A machining plant moves round steel blanks by hand between machines that stand in a ring. The work is heavy and two shifts are hard to staff. The plant wants a six-axis industrial robot arm on a pedestal, with a parallel gripper, that serves the whole ring. Its own fitters will run and repair the arm, so a crash should cost a cheap piece, and a jammed arm must come free with the drives off.

The blanks lie flat on stands 900 mm high, with 25 mm free under their edge, and are always carried flat. None may fall if the air fails. Other tools will follow, and their hoses, pulling up to 100 N, need a hold along the arm. The hall has oil mist and coolant splash. The control cabinet is bought separately; it gives 400 V drive power, and the hall has 6 bar air.

The maker is a machine works with its own foundry. It cannot grind gear teeth after hardening, nor cut hypoid or spiral bevel teeth.

| Target | Value |
|---|---|
| Load on the tool face, gripper included | 60 kg, centred up to 200 mm ahead of it |
| Reach, turning axis to wrist centre | 2.05 m |
| Blank | 290 mm diameter, 40 mm thick |
| Turn about the foot | full circle, no dead sector |
| Tool roll, air connected | 360° each way |
| Speed of the three main axes | 150°/s |
| Speed of the wrist axes, all together | 200°/s |
| Repeatability | 0.1 mm |
| Tool face | ISO 9409-1-100-6-M8 |
| Floor space of the foot | 950 × 850 mm |
| Mass, complete | 850 kg |
| Volume | 1,500 a year |
| Price without cabinet | 45,000 euro |

**Design reasoning**

**What 60 kg at full stretch asks**

I split the reach into 175 mm from the turning axis to the shoulder, a 900 mm lower arm, and a forearm 960 mm long set 175 mm above the elbow axis: 175 + 900 + √(175² + 960²) = 2,051 mm. The tool face stands 135 mm beyond the wrist centre.

At the shoulder the load asks 60 × 9.81 × 2.21 m = 1,300 Nm. The links, estimated at 187 kg centred 0.97 m out, add 1,780 Nm. At the elbow the load asks 60 × 9.81 × 1.31 m = 772 Nm, and about 1,210 Nm with the estimated links. At the wrist it is 60 × 9.81 × 0.335 m = 197 Nm.

**No balancer, no parallel link**

A balancer would relieve the shoulder, but it is one more wearing unit for the plant to maintain. A 27 Nm motor through a 162:1 cycloidal reducer at 85% gives 3,718 Nm against 3,080, so I leave it out.

A parallel link could move the elbow drive down to the shoulder. That saves 25.3 kg × 9.81 × 0.9 m = 223 Nm, which the shoulder can spare, and costs extra joints. The elbow therefore has its own 9 Nm motor and 161:1 reducer: 9 × 161 × 0.84 = 1,217 Nm. This is the tightest drive in the arm.

The three wrist motors weigh 11.5 kg. At the wrist they would add about 100 Nm to the elbow, which has 7 Nm left. They go into the elbow housing and drive through the forearm.

**A full circle with the cables inside**

A motor on the turning axis would block the way for the harness. I set it 185 mm behind, with a pinion, an idler and a centre gear on a hollow 35:1 reducer, 124:1 in all. A tube of 60 mm bore carries the harness, which twists half a turn either way. The drive peaks at 30 × 123.7 × 0.85 = 3,154 Nm. For an estimated 630 kg m² at full stretch that is 5 rad/s², or 150°/s in about half a second.

A fixed stop would take a sector out of the circle. The stop pin instead pushes a slider, which meets the base about 2° past half a turn. The pin is plain Ø32 S355 and bends at about 345 × 32³ / 6 / 49 mm = 38 kN, so running into this stop is meant to cost only a pin.

**Iron near the floor, aluminium far out**

A kilogram at the wrist costs the shoulder 18 Nm. Elbow housing, nose and wrist fork are therefore A356 aluminium. The lower arm is ductile iron: aluminium would save about 170 Nm at the shoulder but bend 170/72 = 2.4 times as far. It is hollow, with 9 mm walls, and the harness runs inside. The slim forearm tube and the tilt housing are ductile iron too.

**Three drives into one wrist**

Axis 4 turns the forearm tube through two spur stages, 61.8:1, and gives 223 Nm. A fourth bought reducer would do the same, but the maker can hob these gears, which serves the price.

Inside the tube a hollow shaft, 32 × 22 mm, drives axis 5 and a Ø20 shaft drives axis 6. At the wrist, spur pairs lead to hypoid sets of 30:1 and 20:1, the second followed by a bevel pair. These sets are bought lapped, since the maker cannot cut them. Axis 5 gives 230 Nm and axis 6 gives 120 Nm. All three wrist motors are the same type, so the plant stocks one spare and presses in the pinion it needs.

**Play from unground teeth**

Teeth hardened after hobbing need play, about 0.04 modules a mesh. On axis 1 an eccentric idler axle and a shifted motor set both meshes to 0.1 mm. On axis 4 a second gear, wound by six springs to 44 Nm, presses on the pinion's other flank.

**Air past a full turn of the tool**

A loose tube would wind up on the forearm and again on the gripper. Each axis gets its own stretch. A pre-formed spiral of about 3.6 turns round the forearm takes up axis 4. At +400° it closes to a mean radius of about 65 mm, over a shank of 56 mm at most. A free bow takes up axis 5. At axis 6 a floating sleeve with three O-rings passes two air lines into the flange shaft. Nothing electric enters the wrist.

**Holding a blank that friction cannot**

The steel blank weighs 21 kg, or 203 N. A bought gripper with 230 N a finger holds 2 × 0.15 × 230 = 69 N by friction. Forked jaws therefore centre the blank, and lips reach 10 to 15 mm under its edge. Open, the lips pass the edge with almost 5 mm. Below the fingers there is 49 mm for the 40 mm blank. Lips and screw heads take 14 of the 25 mm free under it. Check valves at the gripper keep it closed without air.

**The pedestal**

With the tool pointing down over a 900 mm stand, a 400 mm pedestal gains about 0.12 m of reach over mounting on the floor. It is a welded box with 10 mm walls. Filling it with concrete would add 285 kg and bring the whole to about 1,010 kg, over the limit.

**Making 1,500 a year**

The large hollow pieces are sand cast round cores: patterns cost less than dies for castings of this size, and welding each arm by hand costs labour. This asks for draft, even walls and milled pads where pieces meet. Small brackets are laser cut and bent. Round pieces are turned, and bearing seats on shafts are ground. Motors, reducers, bearings, seals and the gripper are bought.

For later hoses there are two bent guides, one on the frame and one on the lower arm, and a Ø22 rod above the forearm. With 100 N at its front end the rod has 495 mm × 100 N / 680 mm³ = 73 MPa at the front strut.

**Assembly and repair**

Reducer 1 goes into the base, then the frame on top, then motors, lower arm and elbow. The forearm's gear case is closed on the bench and screwed on as one unit; the wrist follows the same way. Harness, elbow cover, box lid, oil and gripper come last. Each motor unscrews from its own face. Six guarded buttons on the base free one brake each, from a 24 V supply if need be.

**Check**

- Load: to be tested. The shoulder has 20% in hand and the wrist about a tenth, but the elbow has under 1% on estimated masses, and a later hose pulling down at the rod's front end adds 100 N × 0.67 m = 67 Nm. It needs a stronger drive or a lighter forearm before release.
- Reach: met, 2,051 mm.
- Blank: met by geometry; grip without air to be tested.
- Full circle: met, ±180°.
- Tool roll: met, ±400°. The sleeve's O-rings and the spiral are wearing parts.
- Main axes: the motors reach 150°/s at 4,050 rpm or less. With full load at full stretch this is to be tested, since motor 2 holds its rated torque only to 1,600 rpm, or 59°/s, and motor 3 to 2,650 rpm, or 99°/s. Lifting at 150°/s takes 3,080 × 2.62 / 0.85 = 9.5 kW from motor 2, rated 4.5 kW, and 3.8 kW from motor 3, rated 2.5 kW: their short-time torque curves must cover this, or larger motors are needed.
- Wrist axes: the motors reach it. All three at 200°/s turn motor 6 at 4,614 rpm of its 5,000. With full load this is to be tested, since motor 5 then turns at 3,444 rpm and holds its rated torque only to 3,000. Axis 6 reaches 360°/s only while axis 5 is nearly still or turns the way that slows motor 6.
- Repeatability: to be tested. When axis 1 reverses, its play is 0.2 / 66 / 35 × 2,186 = 0.19 mm at the tool face at full reach, so fine positions must be approached from one side. Above 44 Nm the springs of axis 4 yield.
- Tool face: met, six M8 on a 100 mm circle, 63 mm recess.
- Floor space: met, 840 × 740 mm.
- Mass: met, 724 kg on estimated masses.
- Supply: met, 400 V motors and 6 bar air.
- Later hoses: the rod's 73 MPa and the guides' 100 N × 40 mm / 52 mm³ = 77 MPa stay below the 235 MPa of their steel; the struts' welds and the hoses' run are to be tested.
- Sealing and two-shift life: to be tested.
- Freeing a jam: the buttons release every brake, but axes 2 and 3 then sink, so the arm must first be slung or propped; whether each axis can then be pushed by hand through its gears is to be tested.
- Crash: missed. Only the stop of axis 1 and the rear stop of axis 2 have a cheap piece made to give way, a pin; whether this takes up a blow at full speed and full stretch is to be tested. On axis 1, 150°/s brings 630 × 2.62² / 2 = 2,160 J, which bends the pin by about 1.2 rad; whether it then slips off the slider, which it overlaps by 12 mm, must be worked out first; if it does, the slider's nose must be made higher. If the arm hits a machine, no cheap piece is made to give way first. The adapter must therefore break before the wrist gears do, here before release and on each later tool, and a steel rope must then hold the tool. The model has neither yet. To be worked out are the adapter's weak section, and the rope's length, strength and eyes on both sides of the break. The section must bear up to 60 × 9.81 × 0.2 m = 118 Nm at the tool face, and what a hard stop adds. It must break before axis 6 sees its peak of 240 Nm or axis 5 its 460 Nm. A blow at the jaws' end, 330 mm from the wrist centre, reaches the latter with 460 / 0.33 m = 1,394 N, which is only 1,394 × 0.195 m = 272 Nm at the tool face, and a blow nearer the face brings less there. At 46 mm from the face it is 460 × 46 / 181 = 117 Nm, less than the section must bear, so from there inward the adapter cannot spare axis 5. The cabinet is bought separately, so I make a torque stop a condition for it: in any crash it must stop the drives when a motor's torque jumps, or the arm would swing the hanging tool about; a blow on the forearm, which passes the adapter by, or one so near the tool face has no other guard. Whether each of the two spares the gears, and whether the arm stops in time, is to be tested. The dampers of axes 2 and 3 only cushion slow overtravel; after a crash at speed those stops are changed.
- Volume: the processes suit 1,500 a year; capacity is to be tested.
- Price: not costed. Sand castings, own spur gears and one wrist motor type serve it.

design.py (build123d, millimetres) builds the pieces and their assembly, and ends with product, the parts list, where each made piece names the folder of its shop programs. Its other words: bodies: what moves as one, the first standing still; joins: how the copies of a body hold; joints: a tree, each at 0 in the pose drawn; stops: copies that meet at the end of a range; couples: gears, screws, belts and cables; followers: pushed along until they touch; cables: drawn only; order: each copy with the way it comes from, and how far; show: about six seconds of the product at work; stands: false if it is held, hung or bolted down; mounted: what a wall, door or bench holds; pushed: stays until it is moved on; yearly: how many are made in a year; spec: the ratings, loads, sizes and flows of such a product; drives: what moves each axis; tools: tool points with their payload; unit: two parts of one bought reducer or screw. Part 1 of 6:

FILE: design.py
"""Six-axis industrial arm, 60 kg at 2.05 m, on a welded pedestal, with a wide parallel gripper.

Each link has its own frame: x forward, y to the robot's left, z up when the lower arm is upright and the forearm level.
"""

import math
from collections import namedtuple
from functools import cache

from build123d import *


# ---------------------------------------------------------------- kinds of sizes
X, Y, Z, O = Vector(1, 0, 0), Vector(0, 1, 0), Vector(0, 0, 1), (0, 0, 0)
ACROSS = {"X": Plane.YZ, "Y": Plane.ZX, "Z": Plane.XY}  # outlines across X are (y, z), across Y (z, x), across Z (x, y)
COARSE = {3: 0.5, 4: 0.7, 5: 0.8, 6: 1, 8: 1.25, 10: 1.5, 12: 1.75, 16: 2}
CAP_HEADS = {3: (5.5, 2.5), 4: (7, 3), 5: (8.5, 4), 6: (10, 5), 8: (13, 6), 10: (16, 8), 12: (18, 10), 16: (24, 14)}  # ISO 4762: head, key
WASHERS = {8: (8.4, 16, 1.6), 12: (13, 24, 2.5), 16: (17, 30, 3)}  # ISO 7089: bore, outside, thickness
DRILL_POINT = 118
PRESSURE_ANGLE = 20
TIGHT = 0.03  # interference of a gear on its ground seat, and of a large bearing in aluminium
SNUG = 0.01  # interference of a bearing ring, k5; twice this on large shafts and in most housings, N6
PLAY = 0.1  # a milled bore is so much larger than the bought pilot that goes into it
SLIP = 0.03  # play of a seat that is slid or turned by hand
SHIFT = 0.4  # play of a geared motor's pilot: the motor is pushed into mesh, then screwed down
SLOT_ROOM = 2  # a dowel that only clocks a piece goes into a slot, which is so much longer than wide
PILOT_CORD, RECESS_WIDER, RECESS_DEPTH = 1.5, 4, 1.15  # the O-ring round a pilot, and its recess: 23% squeeze
GASKET_T, GASKET_GAP = 1, 0.8  # as cut, and as clamped
FOAM_T, FOAM_GAP = 3, 2  # the same for closed-cell foam, which seals under thin covers with few screws
CUT = Mode.SUBTRACT

Holes = namedtuple("Holes", "kind mouths way d depth pitch", defaults=[None])  # kind: plain, flat, reamed, tapped, through-tapped, blind
Gear = namedtuple("Gear", "module teeth width shift bore key rib hub", defaults=[0, 0, None, 0, None])  # rib: bore of a shoulder between two bearings; hub: diameter, length
Key = namedtuple("Key", "width height length sunk")  # DIN 6885 A
Motor = namedtuple("Motor", "square length flange pilot circle screw shaft reach bore")
Reducer = namedtuple("Reducer", "flange_d body_d output_d input_d back flange front face circle screw out_circle out_screw pilot")


def bolt_circle(axis, at, d, count, first=0):
    plane = ACROSS[axis]
    turns = [math.radians(first + 360 * k / count) for k in range(count)]
    return [Vector(at) + (plane.x_dir * math.cos(t) + plane.y_dir * math.sin(t)) * (d / 2) for t in turns]


def shifted(points, by):
    return [Vector(p) + by for p in points]


def oblong(u0, u1, v0, v1, r=0):
    return [(u0, v0, r), (u1, v0, r), (u1, v1, r), (u0, v1, r)]


def both_sides(half):
    """An outline from its half with v >= 0."""
    return [*half, *[(u, -v, *r) for u, v, *r in half[::-1] if v]]


def inset(points, by):
    """An anticlockwise outline, moved inward."""
    out = []
    for a, b, c in zip(points[-1:] + points[:-1], points, points[1:] + points[:1]):
        n, m = (Z.cross(Vector(q[:2]) - Vector(p[:2])).normalized() for p, q in ((a, b), (b, c)))
        corner = Vector(b[:2]) + (n + m) * (by / (1 + n.dot(m)))
        out.append((corner.X, corner.Y, *b[2:]))
    return out


def tapering(points, rows):
    return [(h, inset(points, by)) for h, by in rows]


def steps(start, *lengths):
    """(radius, height) corners from a start height and (diameter, end height) pairs."""
    heights = [start, *(h for _, h in lengths)]
    return [(d / 2, h) for k, (d, _) in enumerate(lengths) for h in heights[k:k + 2]]


def half_section(outside, inside=None, lead_in=0.5):
    """The half section of a turned piece, with a lead-in chamfer on every square outer corner."""
    points = outside + (inside or [(0, outside[0][1]), (0, outside[-1][1])])[::-1]
    out = []
    for a, b, c in zip(points[-1:] + points[:-1], points, points[1:] + points[:1]):
        u, v = Vector(b) - Vector(a), Vector(c) - Vector(b)
        if b[0] and u.normalized().cross(v.normalized()).Z > 0.99 and min(u.length, v.length) > 1.5 * lead_in:
            out += [(round(p.X, 4), round(p.Y, 4)) for p in (Vector(b) - u.normalized() * lead_in, Vector(b) + v.normalized() * lead_in)]
        else:
            out.append(b)
    return out


def tip_d(gear):
    return gear.module * (gear.teeth + 2 + 2 * gear.shift)


def centres(a, b):
    return a.module * (a.teeth + b.teeth) / 2


def zero_mark(mouth, way):
    """A drilled dot. Two marks face each other at an axis's zero, which tells the motor's turn; its resolver gives the rest."""
    return Holes("blind", [mouth], way, 3, 0.5)


def polar(r, angle):
    return r * math.cos(math.radians(angle)), r * math.sin(math.radians(angle))


def swung(points, angle):
    return [(*tuple(Vector(u, v).rotate(Axis.Z, angle))[:2], *r) for u, v, *r in points]


# ---------------------------------------------------------------- axes
AXIS_1_AHEAD = 85
SHOULDER_X, SHOULDER_Z = 175, 495
LOWER_ARM, ELBOW_RISE, FOREARM, FLANGE_X = 900, 175, 960, 135
POSE = {1: -7, 2: 23.5, 3: 40.5, 4: 0, 5: 26, 6: 0}
LIMITS = {1: (-180, 180), 2: (-90, 150), 3: (-180, 75), 4: (-400, 400), 5: (-125, 120), 6: (-400, 400)}

# ---------------------------------------------------------------- bought drives
MOTORS = {"Waist": Motor(130, 232, 14, 110, 145, 8, 35, 38, 22), "Shoulder": Motor(180, 248, 20, 114.3, 200, 12, 42, 34, 28),
          "Elbow": Motor(130, 205, 14, 110, 145, 8, 30, 16, 20), "Wrist": Motor(80, 175, 10, 70, 90, 5, 19, 16, 11)}
SHANK_IN = 28  # how far a pinion's shank is pressed into its motor's shaft
SHAFT_COLLAR = (6, 5)  # wider than the shaft, long: a forked anvil under it takes the pressing force, which spares the motor's bearings
SEAM = 1  # width and depth of the seams in a motor's case
# heights run from the case's mounting face toward the output
REDUCERS = {"Waist": Reducer(304, 250, 210, 110, -80, 22, 48, 55, 278, 12, 176, 12, 146),
            "Shoulder": Reducer(300, 250, 210, 44, -50, 24, 36, 42, 274, 12, 160, 16, 100),
            "Elbow": Reducer(221, 182, 152, 32, -50, 18, 28, 34, 202, 10, 110, 12, 70)}
CASE_SCREWS, OUTPUT_SCREWS, PILOT_HEIGHT = 16, 12, 4
R1, R2, R3 = REDUCERS.values()
LUBE_THREAD = (10, 1, 8)  # diameter, pitch, length
OIL_OUTLET = Holes("flat", [(*polar(115, 225), R1.back)], Z, *LUBE_THREAD[::2])  # the lowest point of reducer 1
GREASE_PORTS = [Holes("flat", [(0, s * R3.flange_d / 2, R3.flange / 2)], Y * -s, *LUBE_THREAD[::2]) for s in (1, -1)]  # inlet and outlet of reducer 3

# ---------------------------------------------------------------- gears
# every wheel is pressed on its seat, which carries the peak torque; the key keeps it from creeping
SMALL_KEY, IDLER_KEY, MIDDLE_KEY, LARGE_KEY = Key(4, 4, 8, 2.5), Key(6, 6, 20, 3.5), Key(8, 7, 25, 4), Key(12, 8, 18, 5)
PINION_1, IDLER_1, CENTRE_GEAR = Gear(2.5, 15, 25, 0.3), Gear(2.5, 40, 22, -0.3, 42 - 2 * SNUG, rib=38), Gear(2.5, 53, 22, 0.3, 90, LARGE_KEY)
PINION_4, IDLER_WHEEL = Gear(1, 13, 15, 0.4), Gear(1, 145, 12, -0.4, 20, IDLER_KEY, hub=(36, 22))
IDLER_PINION, TUBE_GEAR = Gear(2, 13, 41, 0.4), Gear(2, 72, 32, -0.4, 62, LARGE_KEY)
# The scissor gear runs loose beside the tube gear. Six springs, half sunk in each, hold it on the pinion's other flank with 44 N m, which takes the play out of axis 4
SCISSOR_GEAR = TUBE_GEAR._replace(width=8, bore=66, key=None)
SPRING_WIRE, SPRING_D, SPRING_FREE, SPRING_TURNS, SPRING_END, SPRING_R, SPRING_ANGLES = 1.6, 8, 31.5, 8.5, 1.2, 52, range(30, 360, 60)  # DIN 2098, 15.4 N/mm
WOUND_TEETH, SPRING_POCKET_L, SPRING_POCKET_W, SPRING_POCKET_DEPTH = 2, 34, 13, 5
SPRING_L = round(SPRING_FREE - WOUND_TEETH * math.tau * SPRING_R / TUBE_GEAR.teeth, 1)
WINDING_HOLE = (5, (-58, 0))  # a pin through both gears keeps the springs wound until the pinion is in mesh
PINION_5, WHEEL_5 = Gear(1.25, 24, 12), Gear(1.25, 80, 10, 0, 29, SMALL_KEY)
PINION_6, WHEEL_6 = Gear(1.25, 28, 12), Gear(1.25, 76, 10, 0, 16, SMALL_KEY)
TRANSFER_5, TRANSFER_6, CARTRIDGE_GEAR = (Gear(1.5, 40, 10, 0, bore, SMALL_KEY) for bore in (WHEEL_5.bore, WHEEL_6.bore, 17))
BEVEL_PINION, BEVEL_WHEEL, SPLINE = Gear(3, 20, 18), Gear(3, 30, 18), Gear(1, 27, 21)
# Each mesh has 0.04 modules of play. The motors, and the eccentric axle of idler 1, are shifted to keep that much at the tightest tooth: 0.1 on axis 1
BACKLASH = 0.02  # of the module, on each gear; hobbed and hardened teeth need more than ground ones
RATIO_1, RATIO_2, RATIO_3, HYPOID_5, HYPOID_6 = 35, 162, 161, 30, 20

# ---------------------------------------------------------------- pedestal
PEDESTAL_H, PLATE_T, WALL_T, TOP_T = 400, 25, 10, 24  # the top plate is faced after welding
FLOOR_PLATE, TOP_PLATE = oblong(-420, 420, -370, 370, 12), oblong(-365, 365, -365, 365, 6)
BOX_W, BOX_D, WALL_H = 636, 570, PEDESTAL_H - PLATE_T - TOP_T
LONG_WALL, SIDE_WALL = oblong(-BOX_W / 2, BOX_W / 2, 0, WALL_H), oblong(WALL_T - BOX_D / 2, BOX_D / 2 - WALL_T, 0, WALL_H)
SIDE_WINDOW = oblong(-100, 100, 203, 318, 5)
ANCHOR_D, ANCHORS = 22, [(i * x, j * y) for x, y in ((390, 295), (295, 335)) for i in (1, -1) for j in (1, -1)]
AIR_UNIT_AT, AIR_UNIT_PITCH, AIR_WAY_D = (-158, 262), 56, 14  # the air line runs inside the pedestal
FRONT_WALL_HOLES = {"air unit": Holes("through-tapped", [(AIR_UNIT_AT[0] + s * AIR_UNIT_PITCH / 2, AIR_UNIT_AT[1], WALL_T) for s in (1, -1)], -Z, 6, WALL_T)}

# ---------------------------------------------------------------- base
DECK_Z, DECK_UNDER, SKIRT_Z, FOOT_H, REAR_X, BOX_TOP, BOX_FLOOR = 150, 122, 14, 40, -355, 182, 24
BELL = [(0, SKIRT_Z), (205, SKIRT_Z), (202, 105, 12), (180, 140, 8), (159, 146), (158, DECK_Z), (0, DECK_Z)]
FLOOR_Z = SKIRT_Z - FOAM_GAP  # the top of the bottom plate
BELL_BOSS, BELL_BOSS_AT = [(0, 123), (9, 123), (8.5, 138, 1), (0, 138)], polar(183, 96.5)
BOX_NOTCH, BOX_NOTCH_L = [(-6, SKIRT_Z), (6, SKIRT_Z), (0, SKIRT_Z + 6, 4)], 6
BELL_ROOM = [(0, 0), (165, 0), (165, 34, 3), (195, 42, 5), (193, 101, 8), (176, DECK_UNDER, 6), (0, DECK_UNDER)]
FOOT_ANGLES = (0, 120, 240)
FOOT = both_sides([(278, 32, 10), (252, 63, 10), (190, 63)])
GUSSET = [(FOOT_H - 2, oblong(150, 254, 45, 60, 3)), (158, oblong(156, 182, 48, 57, 3))]
DECK_RIB = [(128, oblong(155, 186, -7, 7, 3)), (166, oblong(157, 174, -5, 5, 3))]
REAR_BOX = [(z, oblong(REAR_X, front, -half, half, 8)) for z, front, half in ((SKIRT_Z, -90, 171), (112, -92, 168), (140, -205, 167), (BOX_TOP, -243, 166))]
BOX_SEAM = [(SKIRT_Z, oblong(-328.5, -317.5, -174, 174)), (BOX_TOP - 2, oblong(-325, -321, -168.5, 168.5))]
REAR_ROOM = [(z, oblong(REAR_X + 9, front, -half, half, 8)) for z, front, half in ((BOX_FLOOR, -196, 161), (44, -196, 160.5), (50, -100, 160), (102, -100, 159), (130, -210, 158), (166, -245, 157))]
BOX_MOUTH = oblong(-338, -258, -142, 142, 10)
SOCKETS_AT, SOCKET_PITCH = [(70, 75), (-40, 75)], (83, 32)  # heavy-duty connector housings, size 10 B
SERVICE_AT, PANEL_AT, SERVICE_PITCH, PANEL_PITCH = (66, 140), (-80, 138), 104, 136
REAR_WINDOWS = [oblong(y - w, y + w, z - h, z + h, 5) for (y, z), w, h in ((SOCKETS_AT[0], 34, 18), (SOCKETS_AT[1], 34, 18), (SERVICE_AT, 44, 17), (PANEL_AT, 61, 17))]
FOOT_BOLTS = [(Rot(0, 0, a) * Pos(243, s * 22, 0)).position for a in FOOT_ANGLES for s in (1, -1)]
FOOT_DOWELS = [Vector(polar(260, a)) for a in FOOT_ANGLES[1:]]
RIGHT_WALL = Plane((0, -171, SKIRT_Z), X, (0, -98, 3))  # the outside of the rear box; its y points up
SIGNAL_AT, DRAIN_AT = RIGHT_WALL.from_local_coords((-300, 66)), RIGHT_WALL.from_local_coords((-225, 40))
GAUGE_PIN_AT = polar(170, 135)  # at the zero of axis 1 a gauge pin drops through the frame's ledge into the base
FLOOR_CLAMPS = [(-115, s * 20) for s in (1, -1)]  # the harness's fixed end
BOARD_AT, BOARD_PITCH, BATTERY_AT, BATTERY_PITCH = (-298, -70), (56, 106), (-298, 85), 84
# The stop pin pushes this slider along for its last degrees either way, so that axis 1 has a full turn; 2 degrees past it the slider's nose meets a lug of the base
SLIDER_X, SLIDER_Z, SLIDER_T, SLIDER_PITCH, SLIDER_TRAVEL, SHOULDER_SCREW_D, SLIDER_NOSE_W, SLIDER_NOSE_H = -176, 170, 15, 100, 36, 12, 24, 30
SLIDER = both_sides([(15, 104, 5), (-15, 104, 5), (-15, SLIDER_NOSE_W / 2, 8), (-50, SLIDER_NOSE_W / 2, 3)])
SLIDER_NOSE = oblong(-50, -10, -SLIDER_NOSE_W / 2, SLIDER_NOSE_W / 2, 3)
SLIDER_SLOTS = [oblong(-6.3, 6.3, y - reach, y + reach, 6) for reach in [SLIDER_TRAVEL + SHOULDER_SCREW_D / 2 + 1] for y in (-SLIDER_PITCH / 2, SLIDER_PITCH / 2)]
STOP_LUG_X, STOP_LUG_Y, STOP_LUG_TOP = (-225, -198), SLIDER_TRAVEL + SLIDER_NOSE_W / 2, 185
STOP_LUG = [(100, oblong(STOP_LUG_X[0] - 2, STOP_LUG_X[1] + 2, STOP_LUG_Y - 5, 118, 3)), (STOP_LUG_TOP, oblong(*STOP_LUG_X, STOP_LUG_Y - 2.5, 78, 3))]
BASE_HOLES = {
    "slider": Holes("tapped", bolt_circle("Z", (SLIDER_X, 0, SLIDER_Z), SLIDER_PITCH, 2, 90), -Z, 10, 19),
    "earth": Holes("through-tapped", [(-322, 18, BOX_FLOOR)], -Z, 6, 10),
    "foot": Holes("plain", shifted(FOOT_BOLTS, Z * FOOT_H), -Z, 18, FOOT_H),
    "dowels": Holes("reamed", FOOT_DOWELS, Z, 16, FOOT_H + 1),
    "gauge pin": Holes("blind", [(*GAUGE_PIN_AT, DECK_RIB[-1][0])], -Z, 8, 12),
    "signal socket": Holes("through-tapped", [SIGNAL_AT], -RIGHT_WALL.z_dir, 20, 11, 1.5), "drain cock": Holes("through-tapped", [DRAIN_AT], -RIGHT_WALL.z_dir, 16, 11, 1.5),
    "reducer": Holes("through-tapped", bolt_circle("Z", (0, 0, DECK_Z), R1.circle, CASE_SCREWS, 180 / CASE_SCREWS), -Z, R1.screw, DECK_Z - DECK_UNDER),
    "lid": Holes("through-tapped", [(x, y, BOX_TOP) for x in (-325, -272) for y in (-150, 150)], -Z, 6, 16),
    "bottom plate": Holes("tapped", bolt_circle("Z", (0, 0, SKIRT_Z), 356, 6, 30), Z, 6, 11),
    "sockets": Holes("through-tapped", [(REAR_X, y + i * SOCKET_PITCH[0] / 2, z + j * SOCKET_PITCH[1] / 2) for y, z in SOCKETS_AT for i in (1, -1) for j in (1, -1)], X, 4, 9),
    "panels": Holes("through-tapped", [(REAR_X, y + s * pitch / 2, z) for (y, z), pitch in ((SERVICE_AT, SERVICE_PITCH), (PANEL_AT, PANEL_PITCH)) for s in (1, -1)], X, 4, 9),
    "board": Holes("through-tapped", [(BOARD_AT[0] + i * BOARD_PITCH[0] / 2, BOARD_AT[1] + j * BOARD_PITCH[1] / 2, BOX_FLOOR) for i in (1, -1) for j in (1, -1)], -Z, 3, 10),
    "battery": Holes("through-tapped", [(BATTERY_AT[0], BATTERY_AT[1] + s * BATTERY_PITCH / 2, BOX_FLOOR) for s in (1, -1)], -Z, 4, 10)}
FOOT_SLOT = BASE_HOLES["dowels"]._replace(depth=22)  # the second dowel only clocks the base, in a slot under its foot
TOP_PLATE_HOLES = {"robot": Holes("through-tapped", [(p.Y, -p.X - AXIS_1_AHEAD, TOP_T) for p in FOOT_BOLTS], -Z, 16, TOP_T),
                   "dowels": Holes("reamed", [(p.Y, -p.X - AXIS_1_AHEAD, TOP_T) for p in FOOT_DOWELS], -Z, 16, TOP_T + 1),
                   "spare": Holes("through-tapped", [(x, -290, TOP_T) for x in (255, 285)], -Z, 12, TOP_T)}
LID, LID_H, LID_SEAT = oblong(-388, -240, -172, 172, 8), 15, 7
LID_ROWS, LID_HOLLOW = [(0, LID), (4, inset(LID, 0.2)), (LID_H, oblong(-362, -246, -160, 160, 8))], [(0, BOX_MOUTH), (9, inset(BOX_MOUTH, 3))]
LID_FIELDS = [tapering(oblong(-330, -285, y - 29, y + 29, 4), [(LID_H - 1, 1), (LID_H + 1, -1)]) for y in (-81, 81)]  # for the rating plates
LID_NOTCH = [(0, -4), (10, -4), (11, LID_H), (0, LID_H)]
BOTTOM_D, BOTTOM_T, PANEL_T = 376, 3, 3
SERVICE_LID = [(-50, -25, 6), (50, -25, 6), (52, -9, 3), (59, -6, 4), (59, 6, 4), (52, 9, 3), (50, 25, 6), (-50, 25, 6), (-52, 9, 3), (-59, 6, 4), (-59, -6, 4), (-52, -9, 3)]
BUTTON_PANEL, BUTTON_D, BUTTON_DEPTH, BUTTONS = oblong(-75, 75, -24, 24, 22), 12, 16, [(middle + 17 * k, 0) for middle in (-30, 30) for k in (-1, 0, 1)]
BRAKE_BOARD, MEASURING_BOARD, BOARD_T, SPACER_H = oblong(-58, 58, -15, 15, 2), oblong(-33, 33, -58, 58, 2), 1.6, 8

# ---------------------------------------------------------------- frame
FRAME_Z, CEILING_Z, HOOD_Z, MOTOR_1_Z, GEARS_1_Z = DECK_Z + R1.face, 310, 324, 348, 282
IDLER_1_X = -centres(IDLER_1, CENTRE_GEAR)
MOTOR_1_X = IDLER_1_X - centres(PINION_1, IDLER_1)
AXLE_THROW, AXLE_FOOT_D, AXLE_HEAD_D = 0.2, 16, 22  # the idler's journal is eccentric
AXLE_AT = Vector(IDLER_1_X, AXLE_THROW)
SHOULDER = Vector(SHOULDER_X, 0, SHOULDER_Z)
RING_EDGE_Y, RING_SEAT_Y, RING_BACK_Y, RING_WALL_Y, RING_BOSS_Y, MOTOR_2_Y, RING_RECESS_D, RING_BORE = -56, -20, 18, 34, 46, 66, 316, 18
DRUM_R = 162
DRUM = [(0, FRAME_Z), (152, FRAME_Z), (DRUM_R, 213, 6), (DRUM_R, 294, 24), (142, 318, 14), (0, 321)]
DRUM_ROOM = [(0, 240), (106, 240, 4), (114, 217, 5), (152, 217, 5), (152, 291, 14), (136, CEILING_Z, 8), (0, CEILING_Z)]
# the drum is solid under the shoulder ring, down to the screws of reducer 1
BUTTRESS_X = 112
BUTTRESS = [(FRAME_Z, 96), (DRUM_ROOM[0][1], 96), (DRUM_ROOM[0][1], BUTTRESS_X, 15), (CEILING_Z, BUTTRESS_X, 30), (CEILING_Z, 80), (HOOD_Z, 80), (HOOD_Z, DRUM_R), (FRAME_Z, DRUM_R)]
PINION_ROOM = [(277, oblong(MOTOR_1_X - 56, -60, -56, 56, 55)), (CEILING_Z, oblong(MOTOR_1_X - 56, -60, -56, 56, 55))]
IDLER_POST = [(0, 210), (22, 210), (13.5, GEARS_1_Z - 2), (0, GEARS_1_Z - 2)]  # its top is milled with motor 1's face
RING = [(0, RING_EDGE_Y), (173.5, RING_EDGE_Y, 4), (175, 0), (174.5, RING_BACK_Y, 6), (146, RING_BACK_Y, 3), (141, RING_BOSS_Y, 6), (0, RING_BOSS_Y)]
RING_ROOM = [(0, RING_SEAT_Y + RING_BORE), (127, RING_SEAT_Y + RING_BORE), (127, RING_WALL_Y, 3), (0, RING_WALL_Y)]
MOTOR_2_PAD = oblong(SHOULDER_Z - 92, SHOULDER_Z + 92, SHOULDER_X - 92, SHOULDER_X + 92, 24)
RING_WEB = [(290, 52, 4), (440, 52, 4), (440, 330, 4), (410, 322, 30), (290, 250, 10)]
FRAME_NOSE = [(243, 90, 3), (312, 90, 3), (298, 254, 14), (243, 240, 8)]
DAMPER_LUG = [(264, 40, 3), (306, 40, 3), (306, 186, 5), (264, 186, 5)]
MOTOR_1_BRACKET = [(y, [(z, x + 14, 3), (z + 14, x, 3), (MOTOR_1_Z, x), (MOTOR_1_Z, -98), (z, -98)]) for y, x, z in ((-67, -240, 269), (-55, -251, 267.5), (0, -252.5, 266), (55, -251, 267.5), (67, -240, 269))]
HOOD_FOOT = oblong(-94, 40, -56, 104, 16)
RING_BOSSES = [(-49, 172, 62), (-92, 160, 40), (-92, 126, 62), (-20, 161, 24), (100, 161, 24)]  # angle from the top, radius, end in y
SYNC_LEDGE = (138, 268)  # angle round the drum, height
DRUM_BOSS_Y, DRUM_BOSS_Z = 169, 269
BRACKET_BOSS, BRACKET_BOSS_AT = [(0, 60), (17, 60), (16, 75, 3), (0, 75)], (-200, 0, 308)
DRUM_FIELDS = [(1, oblong(221, 241, 56, 96, 3)), (-1, oblong(218, 240, -124, -112, 2)), (-1, oblong(218, 240, -92, -76, 2))]  # raised for plates: side, outline
FIELD_RISE = 1.5
# The stop pin is soft steel: in a crash it bends, takes up the blow, and is changed
STOP_PIN_X, STOP_PIN_Z, STOP_PIN_D, STOP_PIN_OUT, STOP_PIN_IN, REAR_STOP_IN = 212, FRAME_NOSE[0][0], 32, 55, 50, 31
REAR_STOP_AT, FILLER_AT = Vector(-25, -116, 317), Vector(-78, -92, 317)  # a second stop pin ends the lower arm's backward swing
STOP_PIN = half_section(steps(-STOP_PIN_OUT, (STOP_PIN_D - 2 * SLIP, STOP_PIN_IN)), lead_in=1)
STOP_PIN_GROOVE = (28, 25, 10)  # diameter, start, width: for the set screw
GUIDE_PAD_Y, GUIDE_AT, GUIDE_PITCH = -166, (20, 256), 30
FRAME_HOLES = {
    "lifting": Holes("through-tapped", [SHOULDER + Vector(0, 24, 0) + bolt_circle("Y", O, 2 * 166, 1, a)[0] for a in (-20, 100)], -Y, 10, 80),
    "fixture": Holes("plain", [(168, -120, 306), (168, -78, 306), (*GAUGE_PIN_AT, 306)], -Z, 8, 52),
    "reducer 1": Holes("tapped", bolt_circle("Z", (0, 0, FRAME_Z), R1.out_circle, OUTPUT_SCREWS, 15), Z, R1.out_screw, 24),
    "reducer 2": Holes("tapped", bolt_circle("Y", SHOULDER + Y * RING_SEAT_Y, R2.circle, CASE_SCREWS, 180 / CASE_SCREWS), Y, R2.screw, 24),
    "motor 1": Holes("tapped", bolt_circle("Z", (MOTOR_1_X, 0, MOTOR_1_Z), MOTORS["Waist"].circle, 4, 45), -Z, 8, 19),
    "motor 2": Holes("tapped", bolt_circle("Y", SHOULDER + Y * MOTOR_2_Y, MOTORS["Shoulder"].circle, 4, 45), -Y, 12, 23),
    "hood": Holes("tapped", [(x, y, HOOD_Z) for x in (-80, 26) for y in (-49, 94)], -Z, 5, 8),
    "axle seat": Holes("reamed", [AXLE_AT + Z * (GEARS_1_Z - 2)], -Z, AXLE_FOOT_D, 18), "axle screw": Holes("through-tapped", [(-98, AXLE_THROW, 337)], -X, 6, 8),
    "pin seat": Holes("flat", [(STOP_PIN_X, 0, STOP_PIN_Z)], Z, STOP_PIN_D, STOP_PIN_IN),
    "pin screw": Holes("through-tapped", [(STOP_PIN_X + 37, 0, STOP_PIN_Z + STOP_PIN_GROOVE[1] + STOP_PIN_GROOVE[2] / 2)], -X, 8, 22),
    "rear stop seat": Holes("flat", [REAR_STOP_AT + Z * 3], -Z, STOP_PIN_D - 2 * SLIP - 2 * TIGHT, REAR_STOP_IN + 3),
    "filler seat": Holes("flat", [FILLER_AT + Z * 3], -Z, 24, 3), "filler": Holes("through-tapped", [FILLER_AT], -Z, 16, 12, 1.5),
    "clamp": Holes("tapped", [SHOULDER + Vector(0, -10, RING[2][0])], -Z, 8, 12),
    "rim": Holes("tapped", bolt_circle("Y", SHOULDER + Y * -25, 349, 1, -35), bolt_circle("Y", O, -2, 1, -35)[0], 10, 9),
    "plug seats": Holes("flat", [(0, DRUM_R, 233), *[SHOULDER + Vector(0, RING_BOSS_Y, s * 112) for s in (1, -1)]], -Y, 24, 2),
    "plugs": Holes("through-tapped", [(0, DRUM_R - 2, 233), *[SHOULDER + Vector(0, RING_BOSS_Y - 2, s * 112) for s in (1, -1)]], -Y, 16, 10, 1.5),
    "guide": Holes("tapped", [(GUIDE_AT[0] + s * GUIDE_PITCH / 2, GUIDE_PAD_Y, GUIDE_AT[1]) for s in (1, -1)], Y, 6, 9)}
TUBE_SEAT_D, IDLER_WAY_D, PILOT_DEPTH, AXLE_TOP = 70, 106, 5, MOTOR_1_Z - 0.5
IDLER_AXLE = half_section(steps(GEARS_1_Z - 16, (AXLE_FOOT_D - SLIP, GEARS_1_Z - 1), (20.5, GEARS_1_Z + 24), (AXLE_HEAD_D - SLIP, AXLE_TOP)))
AXLE_JOURNAL, AXLE_GROOVE, AXLE_SLOT = (20 - SLIP, GEARS_1_Z - 1, GEARS_1_Z + 24), (19.6, 342, 2), (3, 2)  # the groove takes an O-ring 19 x 1.5, the slot a screwdriver
AXLE_HOLES = {"puller thread": Holes("tapped", [Z * AXLE_TOP], -Z, 8, 14)}
STANDPIPE = (64, HOOD_Z + 10)  # the cable tube stands above the hood's floor, so that nothing drains down it
CABLE_TUBE = half_section(steps(65, (TUBE_SEAT_D - 0.1, CEILING_Z - 5), (74, CEILING_Z - 1), (TUBE_SEAT_D + 3 * TIGHT, HOOD_Z), STANDPIPE),
                          [(33, 65), (31, 68), *steps(74, (60, STANDPIPE[1]))], 0.7)  # bell-mouthed below
TUBE_GROOVE = (66.5, 88, 2.65)  # diameter, start, width: for an O-ring 66 x 2
HOOD_FLANGE, HOOD_WALL = 8, 4.5
HOOD_ROWS = [(z, oblong(x0, x1, y0, y1, 14)) for z, x0, x1, y0, y1 in ((0, -88, 39.5, -43, 87), (30, -87, 37, -42, 86), (78, -86, 6, -41, 85), (134, -84, -4, -39, 83))]
HOOD_CAP = [(0, 70), (37, 70), (36, 124, 4), (26, 124), (25, 121), (0, 121)]
HOOD_CAP_AT = (-43, 0, 96)
HOOD_BLISTER = oblong(14, HOOD_CAP_AT[2], HOOD_CAP_AT[0] - 22, HOOD_CAP_AT[0] + 22, 15)
HOOD_HOLES = {"screws": Holes("plain", shifted(FRAME_HOLES["hood"].mouths, Z * (HOOD_FLANGE - HOOD_Z)), -Z, 5.5, HOOD_FLANGE),
              "arm harness": Holes("flat", [(-48, -8, 134)], -Z, 44, 6), "motor leads": Holes("flat", [(-48, 48, 134)], -Z, 36, 6)}
GUIDE_W, GUIDE_FOOT, GUIDE_REACH, GUIDE_LIP, GUIDE_T = 48, 26, 40, 20, 3  # U-shaped hose guide

# ---------------------------------------------------------------- lower arm
ARM_PARTING, ARM_WALL = -190, 9
HUB_2_Y, HUB_3_Y, ELBOW_SEAT_Y = RING_SEAT_Y - R2.face, -100 - R3.face, -100
# z, half width, outer face, start of the inner chamfer, inner face
ARM_ROWS = [(0, 124, -246, -152, -66), (130, 118, -249, -152, -66), (260, 108, -252, -153, -73), (440, 98, -257, -159, -97), (620, 91, -260, -168, -120), (770, 88, -258, -176, -136), (LOWER_ARM, 88, -252, -178, -140)]
RELIEF_2_Y, RELIEF_3_Y, FLOOR_2_Y, FLOOR_3_Y = -146, -172, HUB_2_Y - 26, HUB_3_Y - 22
RELIEF_2 = [(100, -50), (100, RELIEF_2_Y), (246, RELIEF_2_Y, 6), (250, -50)]
RELIEF_3 = [(70, -110), (70, RELIEF_3_Y), (156, RELIEF_3_Y, 5), (159, -110)]
HUB_2, HUB_3 = [(0, -160), (121, -160), (118, HUB_2_Y), (0, HUB_2_Y)], [(0, -180), (84, -180), (82, HUB_3_Y), (0, HUB_3_Y)]
SPOT_DEPTH = 2  # the seats of highly loaded screws are cut so deep into the cast face
SCREW_RINGS = [(62, 96, FLOOR_2_Y), (41, 68, FLOOR_3_Y)]  # the faced ring under the washers in each cup: radii, height
CUP_2, CUP_3 = ([(0, -270), (mouth, -270), (outer + 2.5, y - SPOT_DEPTH, 2), (inner, y - SPOT_DEPTH), (inner - 2, y + 3, 2), (0, y + 3)] for mouth, (inner, outer, y) in zip((103, 73), SCREW_RINGS))
ARM_END_SLOPES = [[(-280, 130), (-280, -130), (-191, -130), (-232, -50, 200)], [(-280, 740), (-243, 930, 300), (-200, 1000), (-280, 1000)]]
ARM_ROOM_Z, CUP_OUTSIDE_D = (76, 845), (250, 176)  # the hollow runs on beside each cup, which keeps an even wall
ARM_WINDOWS_Z = (440, 630)
ARM_WINDOWS = [oblong(z - 48, z + 48, -27, 27, 26) for z in ARM_WINDOWS_Z]
ARM_INLET = oblong(228, 300, -27, 27, 20)
ARM_BOSSES, ARM_BOSS_Y = [(-40, 150), (-35, 515)], -276
ARM_GUIDE_AT, ARM_GUIDE_Y = (-10, 760), -262
ARM_PAD, ARM_PAD_X = oblong(-214, -146, 280, 340, 8), 110
HUB_PAD, HUB_PAD_X = [(RELIEF_2_Y, 150), (RELIEF_2_Y, 190), (-176, 190, 12), (-176, 150, 12)], 118
DAMPERS_2, DAMPERS_3 = [(s * 68, RELIEF_2_Y, 203) for s in (1, -1)], [(s * 50, RELIEF_3_Y, LOWER_ARM - 120) for s in (1, -1)]
# The dampers cushion an axis that is jogged, or let down on its brake button, past its range; from working speed the controller's limits and the brakes stop it
DAMPERS = {"Shoulder": (50, 60, 16, 44), "Elbow": (40, 40, 12, 26)}  # diameter, length, screw, grip
# a cast cheek backs each damper: centre of the axis, dampers, their size, thickness, outer radius
DAMPER_CHEEKS = [(0, DAMPERS_2, "Shoulder", 22, 252), (LOWER_ARM, DAMPERS_3, "Elbow", 18, 160)]
HUB_2_BOLTS = bolt_circle("Y", (0, HUB_2_Y, 0), R2.out_circle, OUTPUT_SCREWS, 15)
HUB_3_BOLTS = bolt_circle("Y", (0, HUB_3_Y, LOWER_ARM), R3.out_circle, OUTPUT_SCREWS, 15)
HUB_2_SEATS, HUB_3_SEATS = (Holes("plain", [(p.X, y, p.Z) for p in bolts], Y, 0, 0) for bolts, y in ((HUB_2_BOLTS, FLOOR_2_Y), (HUB_3_BOLTS, FLOOR_3_Y)))
ARM_HOLES = {
    "shoulder": Holes("plain", HUB_2_BOLTS, -Y, 17.5, HUB_2_Y - FLOOR_2_Y),
    "elbow": Holes("plain", HUB_3_BOLTS, -Y, 13.5, HUB_3_Y - FLOOR_3_Y),
    "shoulder dampers": Holes("through-tapped", DAMPERS_2, -Y, 16, 16), "elbow dampers": Holes("through-tapped", DAMPERS_3, -Y, 12, 16),
    "clamp": Holes("through-tapped", [(0, -129.6, 715)], -Y, 8, 12), "earth": Holes("tapped", [(0, RELIEF_2_Y, 168)], -Y, 6, 11),
    "drain": Holes("plain", [(0, ARM_GUIDE_Y, z) for z in (250, *ARM_WINDOWS_Z)], Y, 8, 22),
    "bosses": Holes("tapped", [(x, ARM_BOSS_Y, z) for x, z in ARM_BOSSES], Y, 8, 14),
    "zero 2": zero_mark((-HUB_2[2][0], HUB_2_Y - 5, 0), X), "zero 3": zero_mark((-HUB_3[2][0], HUB_3_Y - 5, LOWER_ARM), X),
    "pad": Holes("tapped", [(ARM_PAD_X, y, 310) for y in (-198, -162)], -X, 6, 7),
    "guide": Holes("tapped", [(ARM_GUIDE_AT[0] + s * GUIDE_PITCH / 2, ARM_GUIDE_Y, ARM_GUIDE_AT[1]) for s in (1, -1)], Y, 6, 9)}

# ---------------------------------------------------------------- elbow
HOUSING_X, NOSE_X, ELBOW_PARTING, HOUSING_WALL, COVER_WALL = 160, 176, -58, 8, 5
UPPER_LOBE = [(66, 200, 4), (66, -172, 22), (160, -190, 16), (328, -124, 14), (328, 200, 4)]
UPPER_ROWS = [(-92, inset(UPPER_LOBE, 30)), (-66, inset(UPPER_LOBE, 0.3)), (ELBOW_PARTING, UPPER_LOBE), (188, inset(UPPER_LOBE, 8)), (201, inset(UPPER_LOBE, 19))]
LOWER_LOBE = [(-116, 112, 20), (-116, -120, 10), (-20, -150, 120), (130, -150, 4), (130, 150, 4), (50, 150, 10), (14, 114, 10)]
MOTOR_3_BULGE = [(-96, 70, 20), (-96, -112, 10), (-20, -134, 120), (40, -134, 4), (40, 84, 4), (20, 82, 10), (0, 72, 10)]
LOWER_ROWS = [(-70, inset(LOWER_LOBE, 10)), (ELBOW_PARTING, LOWER_LOBE), (180, inset(LOWER_LOBE, 8)), (222, MOTOR_3_BULGE)]
ELBOW_BOSS_Y = -68
ELBOW_BOSS = [(0, ELBOW_SEAT_Y), (111, ELBOW_SEAT_Y), (112, ELBOW_BOSS_Y + 6), (0, ELBOW_BOSS_Y + 6)]
ELBOW_RIB = [(-98, oblong(-121, -100, -7, 15, 3)), (ELBOW_PARTING, oblong(-124, -100, -9, 17, 3)), (10, oblong(-114, -100, -7, 15, 3))]
RIB_NOTCH = tapering(oblong(-130, -117, 0.5, 7.5), [(-99, 0), (-76, 1)])
SPLIT = Plane(Vector(*polar(51, 142), 0), Vector(*polar(1, 52), 0), Vector(*polar(1, 142), 0))  # the cover's diagonal joint; its y points down
COVER_SCREWS = [SPLIT.from_local_coords((u, -z)) for u, z in ((-25, 320), (95, 316), (-20, -107), (85, -104), (204, 262), (214, 40), (198, -70), (-98, -104), (-112, 47), (-134, 135))]
COVER_SEAT, CHANNEL_D = 10, 26
COVER_BOSSES_D, CLAMP_BOSS_D = [12] * 4 + [16] * 6, 16  # inside the housing; the first four screws run along their wall
NOSE_OUTLINE = [(-92, 98, 16), (-64, 68, 16), (140, 74, 30), (200, 134, 30), (200, 318, 22), (-64, 325, 16), (-92, 294, 16)]
NOSE_BOLTS = [(-48, 306), (15, 305), (108, 303), (174, 301), (-63, 91), (112, 88), (172, 130)]
DOWELS = [(-18, 307), (-25, 84)]  # through the motor plate, into nose and housing
MOTOR_WINDOW = [(-60, 104, 10), (0, 104, 4), (0, 85, 4), (92, 85, 4), (92, 104, 4), (135, 104, 10), (146, 146, 10), (191, 146, 4), (191, 286, 10), (-60, 286, 10)]
# a bulkhead between motor 3 and the wrist motors ties the front wall to the reducer's boss, and arches over the motor flange
BULKHEAD = oblong(-HOUSING_X, HOUSING_X, ELBOW_SEAT_Y, LOWER_ROWS[-1][0])
BULKHEAD_Z, BULKHEAD_T, BULKHEAD_SETBACK, BULKHEAD_FILLET = 70, 10, 3, 4
ARCH_R, ARCH_END_Y, ARCH_ROUND = 95, -19, 10
LEAD_WAY_AT, LEAD_WAY_D = (82, 93, 0), 44  # passes the wrist motors' leads and their plugs
ROD_Y, ROD_Z, ROD_D, ROD_SPAN, STRUTS_X, STRUT_Z, STRUT_D = -60, 455, 22, (-40, 595), (-25, 100), 330, 18
ROD_FOOT, ROD_FOOT_T, ROD_BOLTS, SPIGOT_D = oblong(-42, 117, -73, -27, 6), 10, [(x, -38) for x in STRUTS_X], 12
# the block that the lower arm's dampers meet, 2 degrees past each end of axis 3; two dowels take the blow; x runs outward from the axis
BLOCK_ANGLE, BLOCK_H, BLOCK_R, BLOCK_DOWEL_D, BLOCK_DOWEL_L = 52.5, 62, 126, 10, 40
BLOCK_BOLTS, BLOCK_DOWELS = [(BLOCK_R, y) for y in (-30, 0, 30)], [(BLOCK_R, y) for y in (-15, 15)]
STOP_BLOCK = both_sides([(138, 50.5, 3), (114, 38, 3)])
BLOCK_PAD = swung(both_sides([(139, 56, 5), (96, 44, 4)]), BLOCK_ANGLE)
BLOCK_PAD_ROWS = [(ELBOW_SEAT_Y, BLOCK_PAD), (ELBOW_PARTING, inset(BLOCK_PAD, -1.3))]
BLOCK_HOLES = {"screws": Holes("plain", shifted(BLOCK_BOLTS, Z * BLOCK_H), -Z, 11, BLOCK_H), "heads": Holes("flat", shifted(BLOCK_BOLTS, Z * BLOCK_H), -Z, 17, 11),
               "dowels": Holes("reamed", BLOCK_DOWELS, Z, BLOCK_DOWEL_D, BLOCK_DOWEL_L / 2 + 1)}
HARNESS_INLET, GLAND_DEPTH = Vector(109, -5, -48), 12

HOUSING_HOLES = {
    "reducer": Holes("tapped", bolt_circle("Y", (0, ELBOW_SEAT_Y, 0), R3.circle, CASE_SCREWS, 180 / CASE_SCREWS), Y, R3.screw, 25),
    "nose": Holes("through-tapped", [(HOUSING_X, y, z) for y, z in NOSE_BOLTS], -X, 10, 28),
    "dowels": Holes("reamed", [(HOUSING_X, y, z) for y, z in DOWELS], -X, 8, 13),
    "cover": Holes("tapped", COVER_SCREWS, -SPLIT.z_dir, 6, 17),
    "stop block": Holes("tapped", [(x, ELBOW_SEAT_Y, z) for z, x in swung(BLOCK_BOLTS, BLOCK_ANGLE)], Y, 10, 22),
    "block dowels": Holes("reamed", [(x, ELBOW_SEAT_Y, z) for z, x in swung(BLOCK_DOWELS, BLOCK_ANGLE)], Y, BLOCK_DOWEL_D, BLOCK_DOWEL_L / 2 + 1),
    "rod": Holes("tapped", shifted(ROD_BOLTS, Z * STRUT_Z), -Z, 8, 18),
    "clamp": Holes("tapped", [(-25, -5, -114.6)], Z, 8, 12),
    "gland seat": Holes("flat", [HARNESS_INLET + X * 5], -X, 50, 5),
    "gland": Holes("through-tapped", [HARNESS_INLET], -X, 36, 8, 1.5)}
COVER_HOLES = {"screws": Holes("plain", [SPLIT.to_local_coords(p) for p in COVER_SCREWS], Z, 6.6, COVER_SEAT)}
ROD_FLAT = 6  # from the rod's middle to the seat of a strut
ROD_HOLES = {"struts": Holes("flat", [(x, 0, -ROD_D / 2) for x in STRUTS_X], Z, STRUT_D + 0.5, ROD_D / 2 - ROD_FLAT)}
STRUT = half_section(steps(2, (SPIGOT_D, ROD_FOOT_T), (STRUT_D, ROD_Z - ROD_FLAT - STRUT_Z)))
MOTOR_FLANGE_T, MOTOR_FLANGE_CIRCLE = 18, 166
MOTOR_FLANGE = half_section(steps(-1.5, (R3.output_d + 0.15, 0), (180, MOTOR_FLANGE_T)),
                            steps(-1.5, (60, 12), (MOTORS["Elbow"].pilot, MOTOR_FLANGE_T - RECESS_DEPTH), (MOTORS["Elbow"].pilot + RECESS_WIDER, MOTOR_FLANGE_T)))
MOTOR_FLANGE_HOLES = {"case": Holes("plain", bolt_circle("Z", (0, 0, MOTOR_FLANGE_T), MOTOR_FLANGE_CIRCLE, 4), -Z, 9, MOTOR_FLANGE_T),
                      "motor": Holes("tapped", bolt_circle("Z", (0, 0, MOTOR_FLANGE_T), MOTORS["Elbow"].circle, 4, 45), -Z, 8, 13)}

# ---------------------------------------------------------------- gear case of axes 4 to 6; (y, z) of its shafts
AXIS_4 = Vector(0, 0, ELBOW_RISE)
IDLER_ANGLE, MOTOR_4_ANGLE, MOTOR_5_ANGLE, MOTOR_6_ANGLE = 30, -20, 103, -45
IDLER_4 = AXIS_4 + Vector(0, *polar(centres(IDLER_PINION, TUBE_GEAR), IDLER_ANGLE))
WRIST_MOTORS = [IDLER_4 + Vector(0, *polar(centres(PINION_4, IDLER_WHEEL), MOTOR_4_ANGLE)), AXIS_4 + Vector(0, *polar(centres(PINION_5, WHEEL_5), MOTOR_5_ANGLE)),
                AXIS_4 + Vector(0, *polar(centres(PINION_6, WHEEL_6), MOTOR_6_ANGLE))]
IDLER_WHEEL_X, WHEEL_6_X, WHEEL_5_X, TUBE_GEAR_X, CHAMBER_X, IDLER_FRONT_X = 178, 192, 207, 220, 243, 263
SCISSOR_X = TUBE_GEAR_X + TUBE_GEAR.width
NOSE_SEAT_X, NOSE_FRONT_X, NOSE_END_X, REAR_BEARING_X, FRONT_BEARING_X, TUBE_SEAL_X = 206, 256, 385, 273, 347, 373
NOSE_ROWS = [(NOSE_X, NOSE_OUTLINE), (NOSE_SEAT_X + 6, inset(NOSE_OUTLINE, 1.2)),
             (NOSE_FRONT_X, [(-88, 125, 16), (-50, 87, 16), (70, 88, 30), (146, 168, 30), (172, 300, 22), (-50, 302, 16), (-88, 262, 16)])]
NOSE_CONE = [(0, 200), (90, 200), (88.5, 266, 30), (73, 348), (71.7, 348), (71, 374, 6), (65, NOSE_END_X), (0, NOSE_END_X)]
CONE_BOSS_X, CONE_BOSS_ANGLE, CONE_BOSS_R, CONE_BOSS_D = 306, 135, 98, 24
CHAMBER_MOUTH = [(-81, 97, 78), (104, 100, 40), (174, 176, 30), (174, 286, 40), (-81, 290, 60)]
CHAMBER = [(NOSE_X - 1, CHAMBER_MOUTH), (196, inset(CHAMBER_MOUTH, 0.5)), (CHAMBER_X, [(-79, 98, 76), (56, 98, 40), (112, 176, 30), (112, 276, 40), (-79, 276, 70)])]
NOSE_ROOM = [(0, 240), (76.5, 240), (76, IDLER_FRONT_X, 2), (63, IDLER_FRONT_X), (56, REAR_BEARING_X - 1), (46, REAR_BEARING_X - 1),
             (46, 303), (72, 307, 5), (63, 335, 4), (55, 337), (55, 350), (0, 350)]
PLATE_SCREWS = [(-68, 282), (60, 305), (187, 240), (146, 112), (30, 85), (-72, 118)]  # they close the gear case on the bench
IDLER_BAY = [(0, NOSE_X - 1), (77, NOSE_X - 1), (76.5, 194, 2), (0, 194)]  # room for the idler wheel
IDLER_BOSS, IDLER_PINION_WAY_D = [(0, NOSE_FRONT_X - 2), (28, NOSE_FRONT_X - 2), (27, IDLER_FRONT_X + 19, 4), (0, IDLER_FRONT_X + 19)], 38
BRACKET_AT, BRACKET_W, BRACKET_DROP, BRACKET_REACH, BRACKET_PORTS = (-22, 52), 110, 24, 100, [(-28, 64), (28, 64)]  # carries the gripper's valve
PORT_D, VALVE_AT, VALVE_PORTS, VALVE_PORT_RISE = 24, 22, (-28, -7, 7, 28), 26
VALVE_BOLTS = [(s * 34, GUIDE_T - BRACKET_DROP, VALVE_AT) for s in (1, -1)]
MOTOR_PLATE = [NOSE_OUTLINE[0], (-64, 68, 10), (-64, 40, 10), (20, 40, 10), (20, 70.5, 10), *NOSE_OUTLINE[2:]]
NOSE_PLUGS = [(72, 260), (102, 170)]
NOSE_HOLES = {"screws": Holes("plain", [(NOSE_X, y, z) for y, z in NOSE_BOLTS], X, 11, NOSE_SEAT_X + 2 - NOSE_X),
              "seats": Holes("flat", [(NOSE_SEAT_X + 2, y, z) for y, z in NOSE_BOLTS], -X, 20, 2),
              "dowels": Holes("reamed", [(NOSE_X, y, z) for y, z in DOWELS], X, 8, 11),
              "plate screws": Holes("tapped", [(NOSE_X, y, z) for y, z in PLATE_SCREWS], X, 6, 13),
              "zero": zero_mark(AXIS_4 + Vector(369, 0, 71.2), -Z),
              "boss": Holes("tapped", [AXIS_4 + Vector(CONE_BOSS_X, *polar(CONE_BOSS_R, CONE_BOSS_ANGLE))], Vector(0, *polar(-1, CONE_BOSS_ANGLE)), 8, 12),
              "plug seats": Holes("flat", [(NOSE_FRONT_X, y, z) for y, z in NOSE_PLUGS], -X, 24, 2),
              "plugs": Holes("through-tapped", [(NOSE_FRONT_X - 2, y, z) for y, z in NOSE_PLUGS], -X, 16, 18, 1.5)}
MOTOR_PLATE_T = NOSE_X - HOUSING_X
MOTOR_PLATE_HOLES = {"screws": Holes("plain", [(NOSE_X, y, z) for y, z in NOSE_BOLTS], -X, 11, MOTOR_PLATE_T),
                     "dowels": Holes("reamed", [(NOSE_X, y, z) for y, z in DOWELS], -X, 8, MOTOR_PLATE_T + 1),
                     "plate screws": Holes("plain", [(NOSE_X, y, z) for y, z in PLATE_SCREWS], -X, 6.6, MOTOR_PLATE_T),
                     "heads": Holes("flat", [(HOUSING_X, y, z) for y, z in PLATE_SCREWS], X, 11, 7),
                     "bracket": Holes("through-tapped", bolt_circle("X", (NOSE_X, *BRACKET_AT), GUIDE_PITCH, 2), -X, 6, MOTOR_PLATE_T),
                     "motors": Holes("tapped", [p for at in WRIST_MOTORS for p in bolt_circle("X", at + X * HOUSING_X, MOTORS["Wrist"].circle, 4, 45)], X, 5, 11.5)}
SMALL_SEAT, RELIEF_D, PINION_WAY_D = (28 - 2 * SNUG, 8), 22, 42  # seat of a bearing 6001, relief behind its inner ring, way for a pinion
FLOATING_SEAT = (28 + SLIP, 9)  # the inner shaft's front bearing slides in it as the shaft grows
IDLER_SEAT, IDLER_RELIEF_D, IDLER_SHIM_T = (35 - 2 * SNUG, 11), 29, 1.5  # bearings NJ202; the shim is chosen to set their end float
# They come apart, so each ring is pressed by itself, and the inner ring passes the tube gear on its way in
IDLER_RACE_D, IDLER_RIBS_D, IDLER_ROLLER_L, IDLER_FLOAT = 19.3, (21.9, 27.7), 5.5, 0.1
PLATE_SEATS = [(AXIS_4, SMALL_SEAT, RELIEF_D), (IDLER_4, IDLER_SEAT, IDLER_RELIEF_D)]
REAR_BEARING_D, FRONT_BEARING_D = 100 - TIGHT, 120 - TIGHT
IDLER_HUB_END = IDLER_WHEEL_X + IDLER_WHEEL.hub[1]
IDLER_TEETH_X = TUBE_GEAR_X - 0.5
IDLER_SHAFT = half_section(steps(NOSE_X - 11, (15 + SNUG, NOSE_X + IDLER_SHIM_T), (IDLER_WHEEL.bore + TIGHT, IDLER_HUB_END), (22.5, IDLER_TEETH_X),
                                 (tip_d(IDLER_PINION), IDLER_TEETH_X + IDLER_PINION.width), (20, IDLER_FRONT_X), (15 + SNUG, IDLER_FRONT_X + 11)))
# motor pinions: gear, motor, neck diameter, start of the teeth from the motor's face
PINIONS = {1: (PINION_1, "Waist", 28, MOTOR_1_Z - GEARS_1_Z - 23.5), 4: (PINION_4, "Wrist", None, MOTORS["Wrist"].reach),
           5: (PINION_5, "Wrist", 18, WHEEL_5_X - 1 - HOUSING_X), 6: (PINION_6, "Wrist", 18, WHEEL_6_X - 1 - HOUSING_X)}
PINION_BLANKS = {axis: half_section(steps(MOTORS[motor].reach - SHANK_IN, (MOTORS[motor].bore + (TIGHT if axis == 1 else 2 * SNUG), MOTORS[motor].reach),
                                          *[(neck, start)] * bool(neck), (tip_d(gear), start + gear.width)))
                 for axis, (gear, motor, neck, start) in PINIONS.items()}

# ---------------------------------------------------------------- forearm tube and drive shafts
WRIST_BACK = -190
TUBE_END = FOREARM + WRIST_BACK
TRANSFER_5_X, TRANSFER_6_X = WRIST_BACK + 2, WRIST_BACK + 15


def wrist_section(y0, y1, half, corner, r=6):
    """Ten-sided section of the wrist, widest at its parting."""
    lean = 0.025 * half
    return both_sides([(y1, 0), (y1 - lean, half - corner, r), (y1 - corner, half, r), (y0 + corner, half, r), (y0 + lean, half - corner, r), (y0, 0)])


WRIST_JOINT = wrist_section(-99, 99, 75, 17)
TUBE_NUT = (70, 2, SCISSOR_X + SCISSOR_GEAR.width + 2 * PLAY, REAR_BEARING_X - 4)  # thread, pitch, from, to
GEAR_SEAT_X = TUBE_GEAR_X + 12  # the tube gear grips from here on, and stands clear over the shaft's bearing and seal
GEAR_SEAT_D, SCISSOR_SEAT_D = TUBE_GEAR.bore + 2 * TIGHT, SCISSOR_GEAR.bore - 2 * SLIP
TUBE_JOURNALS = steps(TUBE_GEAR_X, (TUBE_GEAR.bore - 2, GEAR_SEAT_X), (GEAR_SEAT_D, SCISSOR_X), (SCISSOR_SEAT_D, TUBE_NUT[2]), (70, REAR_BEARING_X), (70 + 2 * SNUG, REAR_BEARING_X + 24),
                      (76, FRONT_BEARING_X - 2), (85 + 2 * SNUG, FRONT_BEARING_X + 23), (100, NOSE_END_X + 2))
TUBE_SHANK = [(56, NOSE_END_X + 2), (48, 672), (54, 694)]
TUBE_FLARE = [(674, wrist_section(-42, 42, 42, 23)), (728, wrist_section(-97, 97, 73, 30)), (738, WRIST_JOINT),
              *tapering(WRIST_JOINT, [(760, 0), (762, 1), (764, 0), (TUBE_END, 0)])]  # with a seam before the joint
FLARE_BOSS, FLARE_BOSS_X = [(0, 56), (15, 56), (14, 74, 2), (0, 74)], 718
TUBE_CORE_D = 36
TUBE_ROOM = [(0, TUBE_GEAR_X), *steps(TUBE_GEAR_X, (TUBE_CORE_D, 256)), (24, 272), (28, 345), (32, 385), (46, 410, 10), (40, 672), (40, 720), *steps(720, (TUBE_CORE_D, TUBE_END)), (0, TUBE_END)]
FLARE_ROOM = [(686, oblong(-26, 26, -26, 26, 20)), (734, oblong(-83, 83, -46, 46, 30)), (TUBE_END - 13, oblong(-87, 87, -46, 46, 30))]
SHAFT_SEAT, SHAFT_SEAL_SEAT = (42 - SNUG, 7), (40, 12)  # a bearing 6806, and a seal behind it: gear case and wrist keep their own oil, and the tube is dry
REAR_SEAT_D = SHAFT_SEAT[0] + SNUG + SLIP  # pressing the tube gear on closes this seat by 0.02, and the bearing still slides in
OUTER_SHAFT_D, OUTER_SHAFT_BORE, OUTER_JOURNAL_D, INNER_SHAFT_D = 32, 22, 30 + SNUG, 20  # at peak torque the inner shaft bows by a quarter of its gap
OUTER_LAND_D, INNER_LAND_D, OUTER_SHAFT_X, INNER_SEAL_SEAT = 31.9, 17.9, WHEEL_5_X - 4, (24, 3.5)  # the seals run on ground lands; a third one lies between the shafts
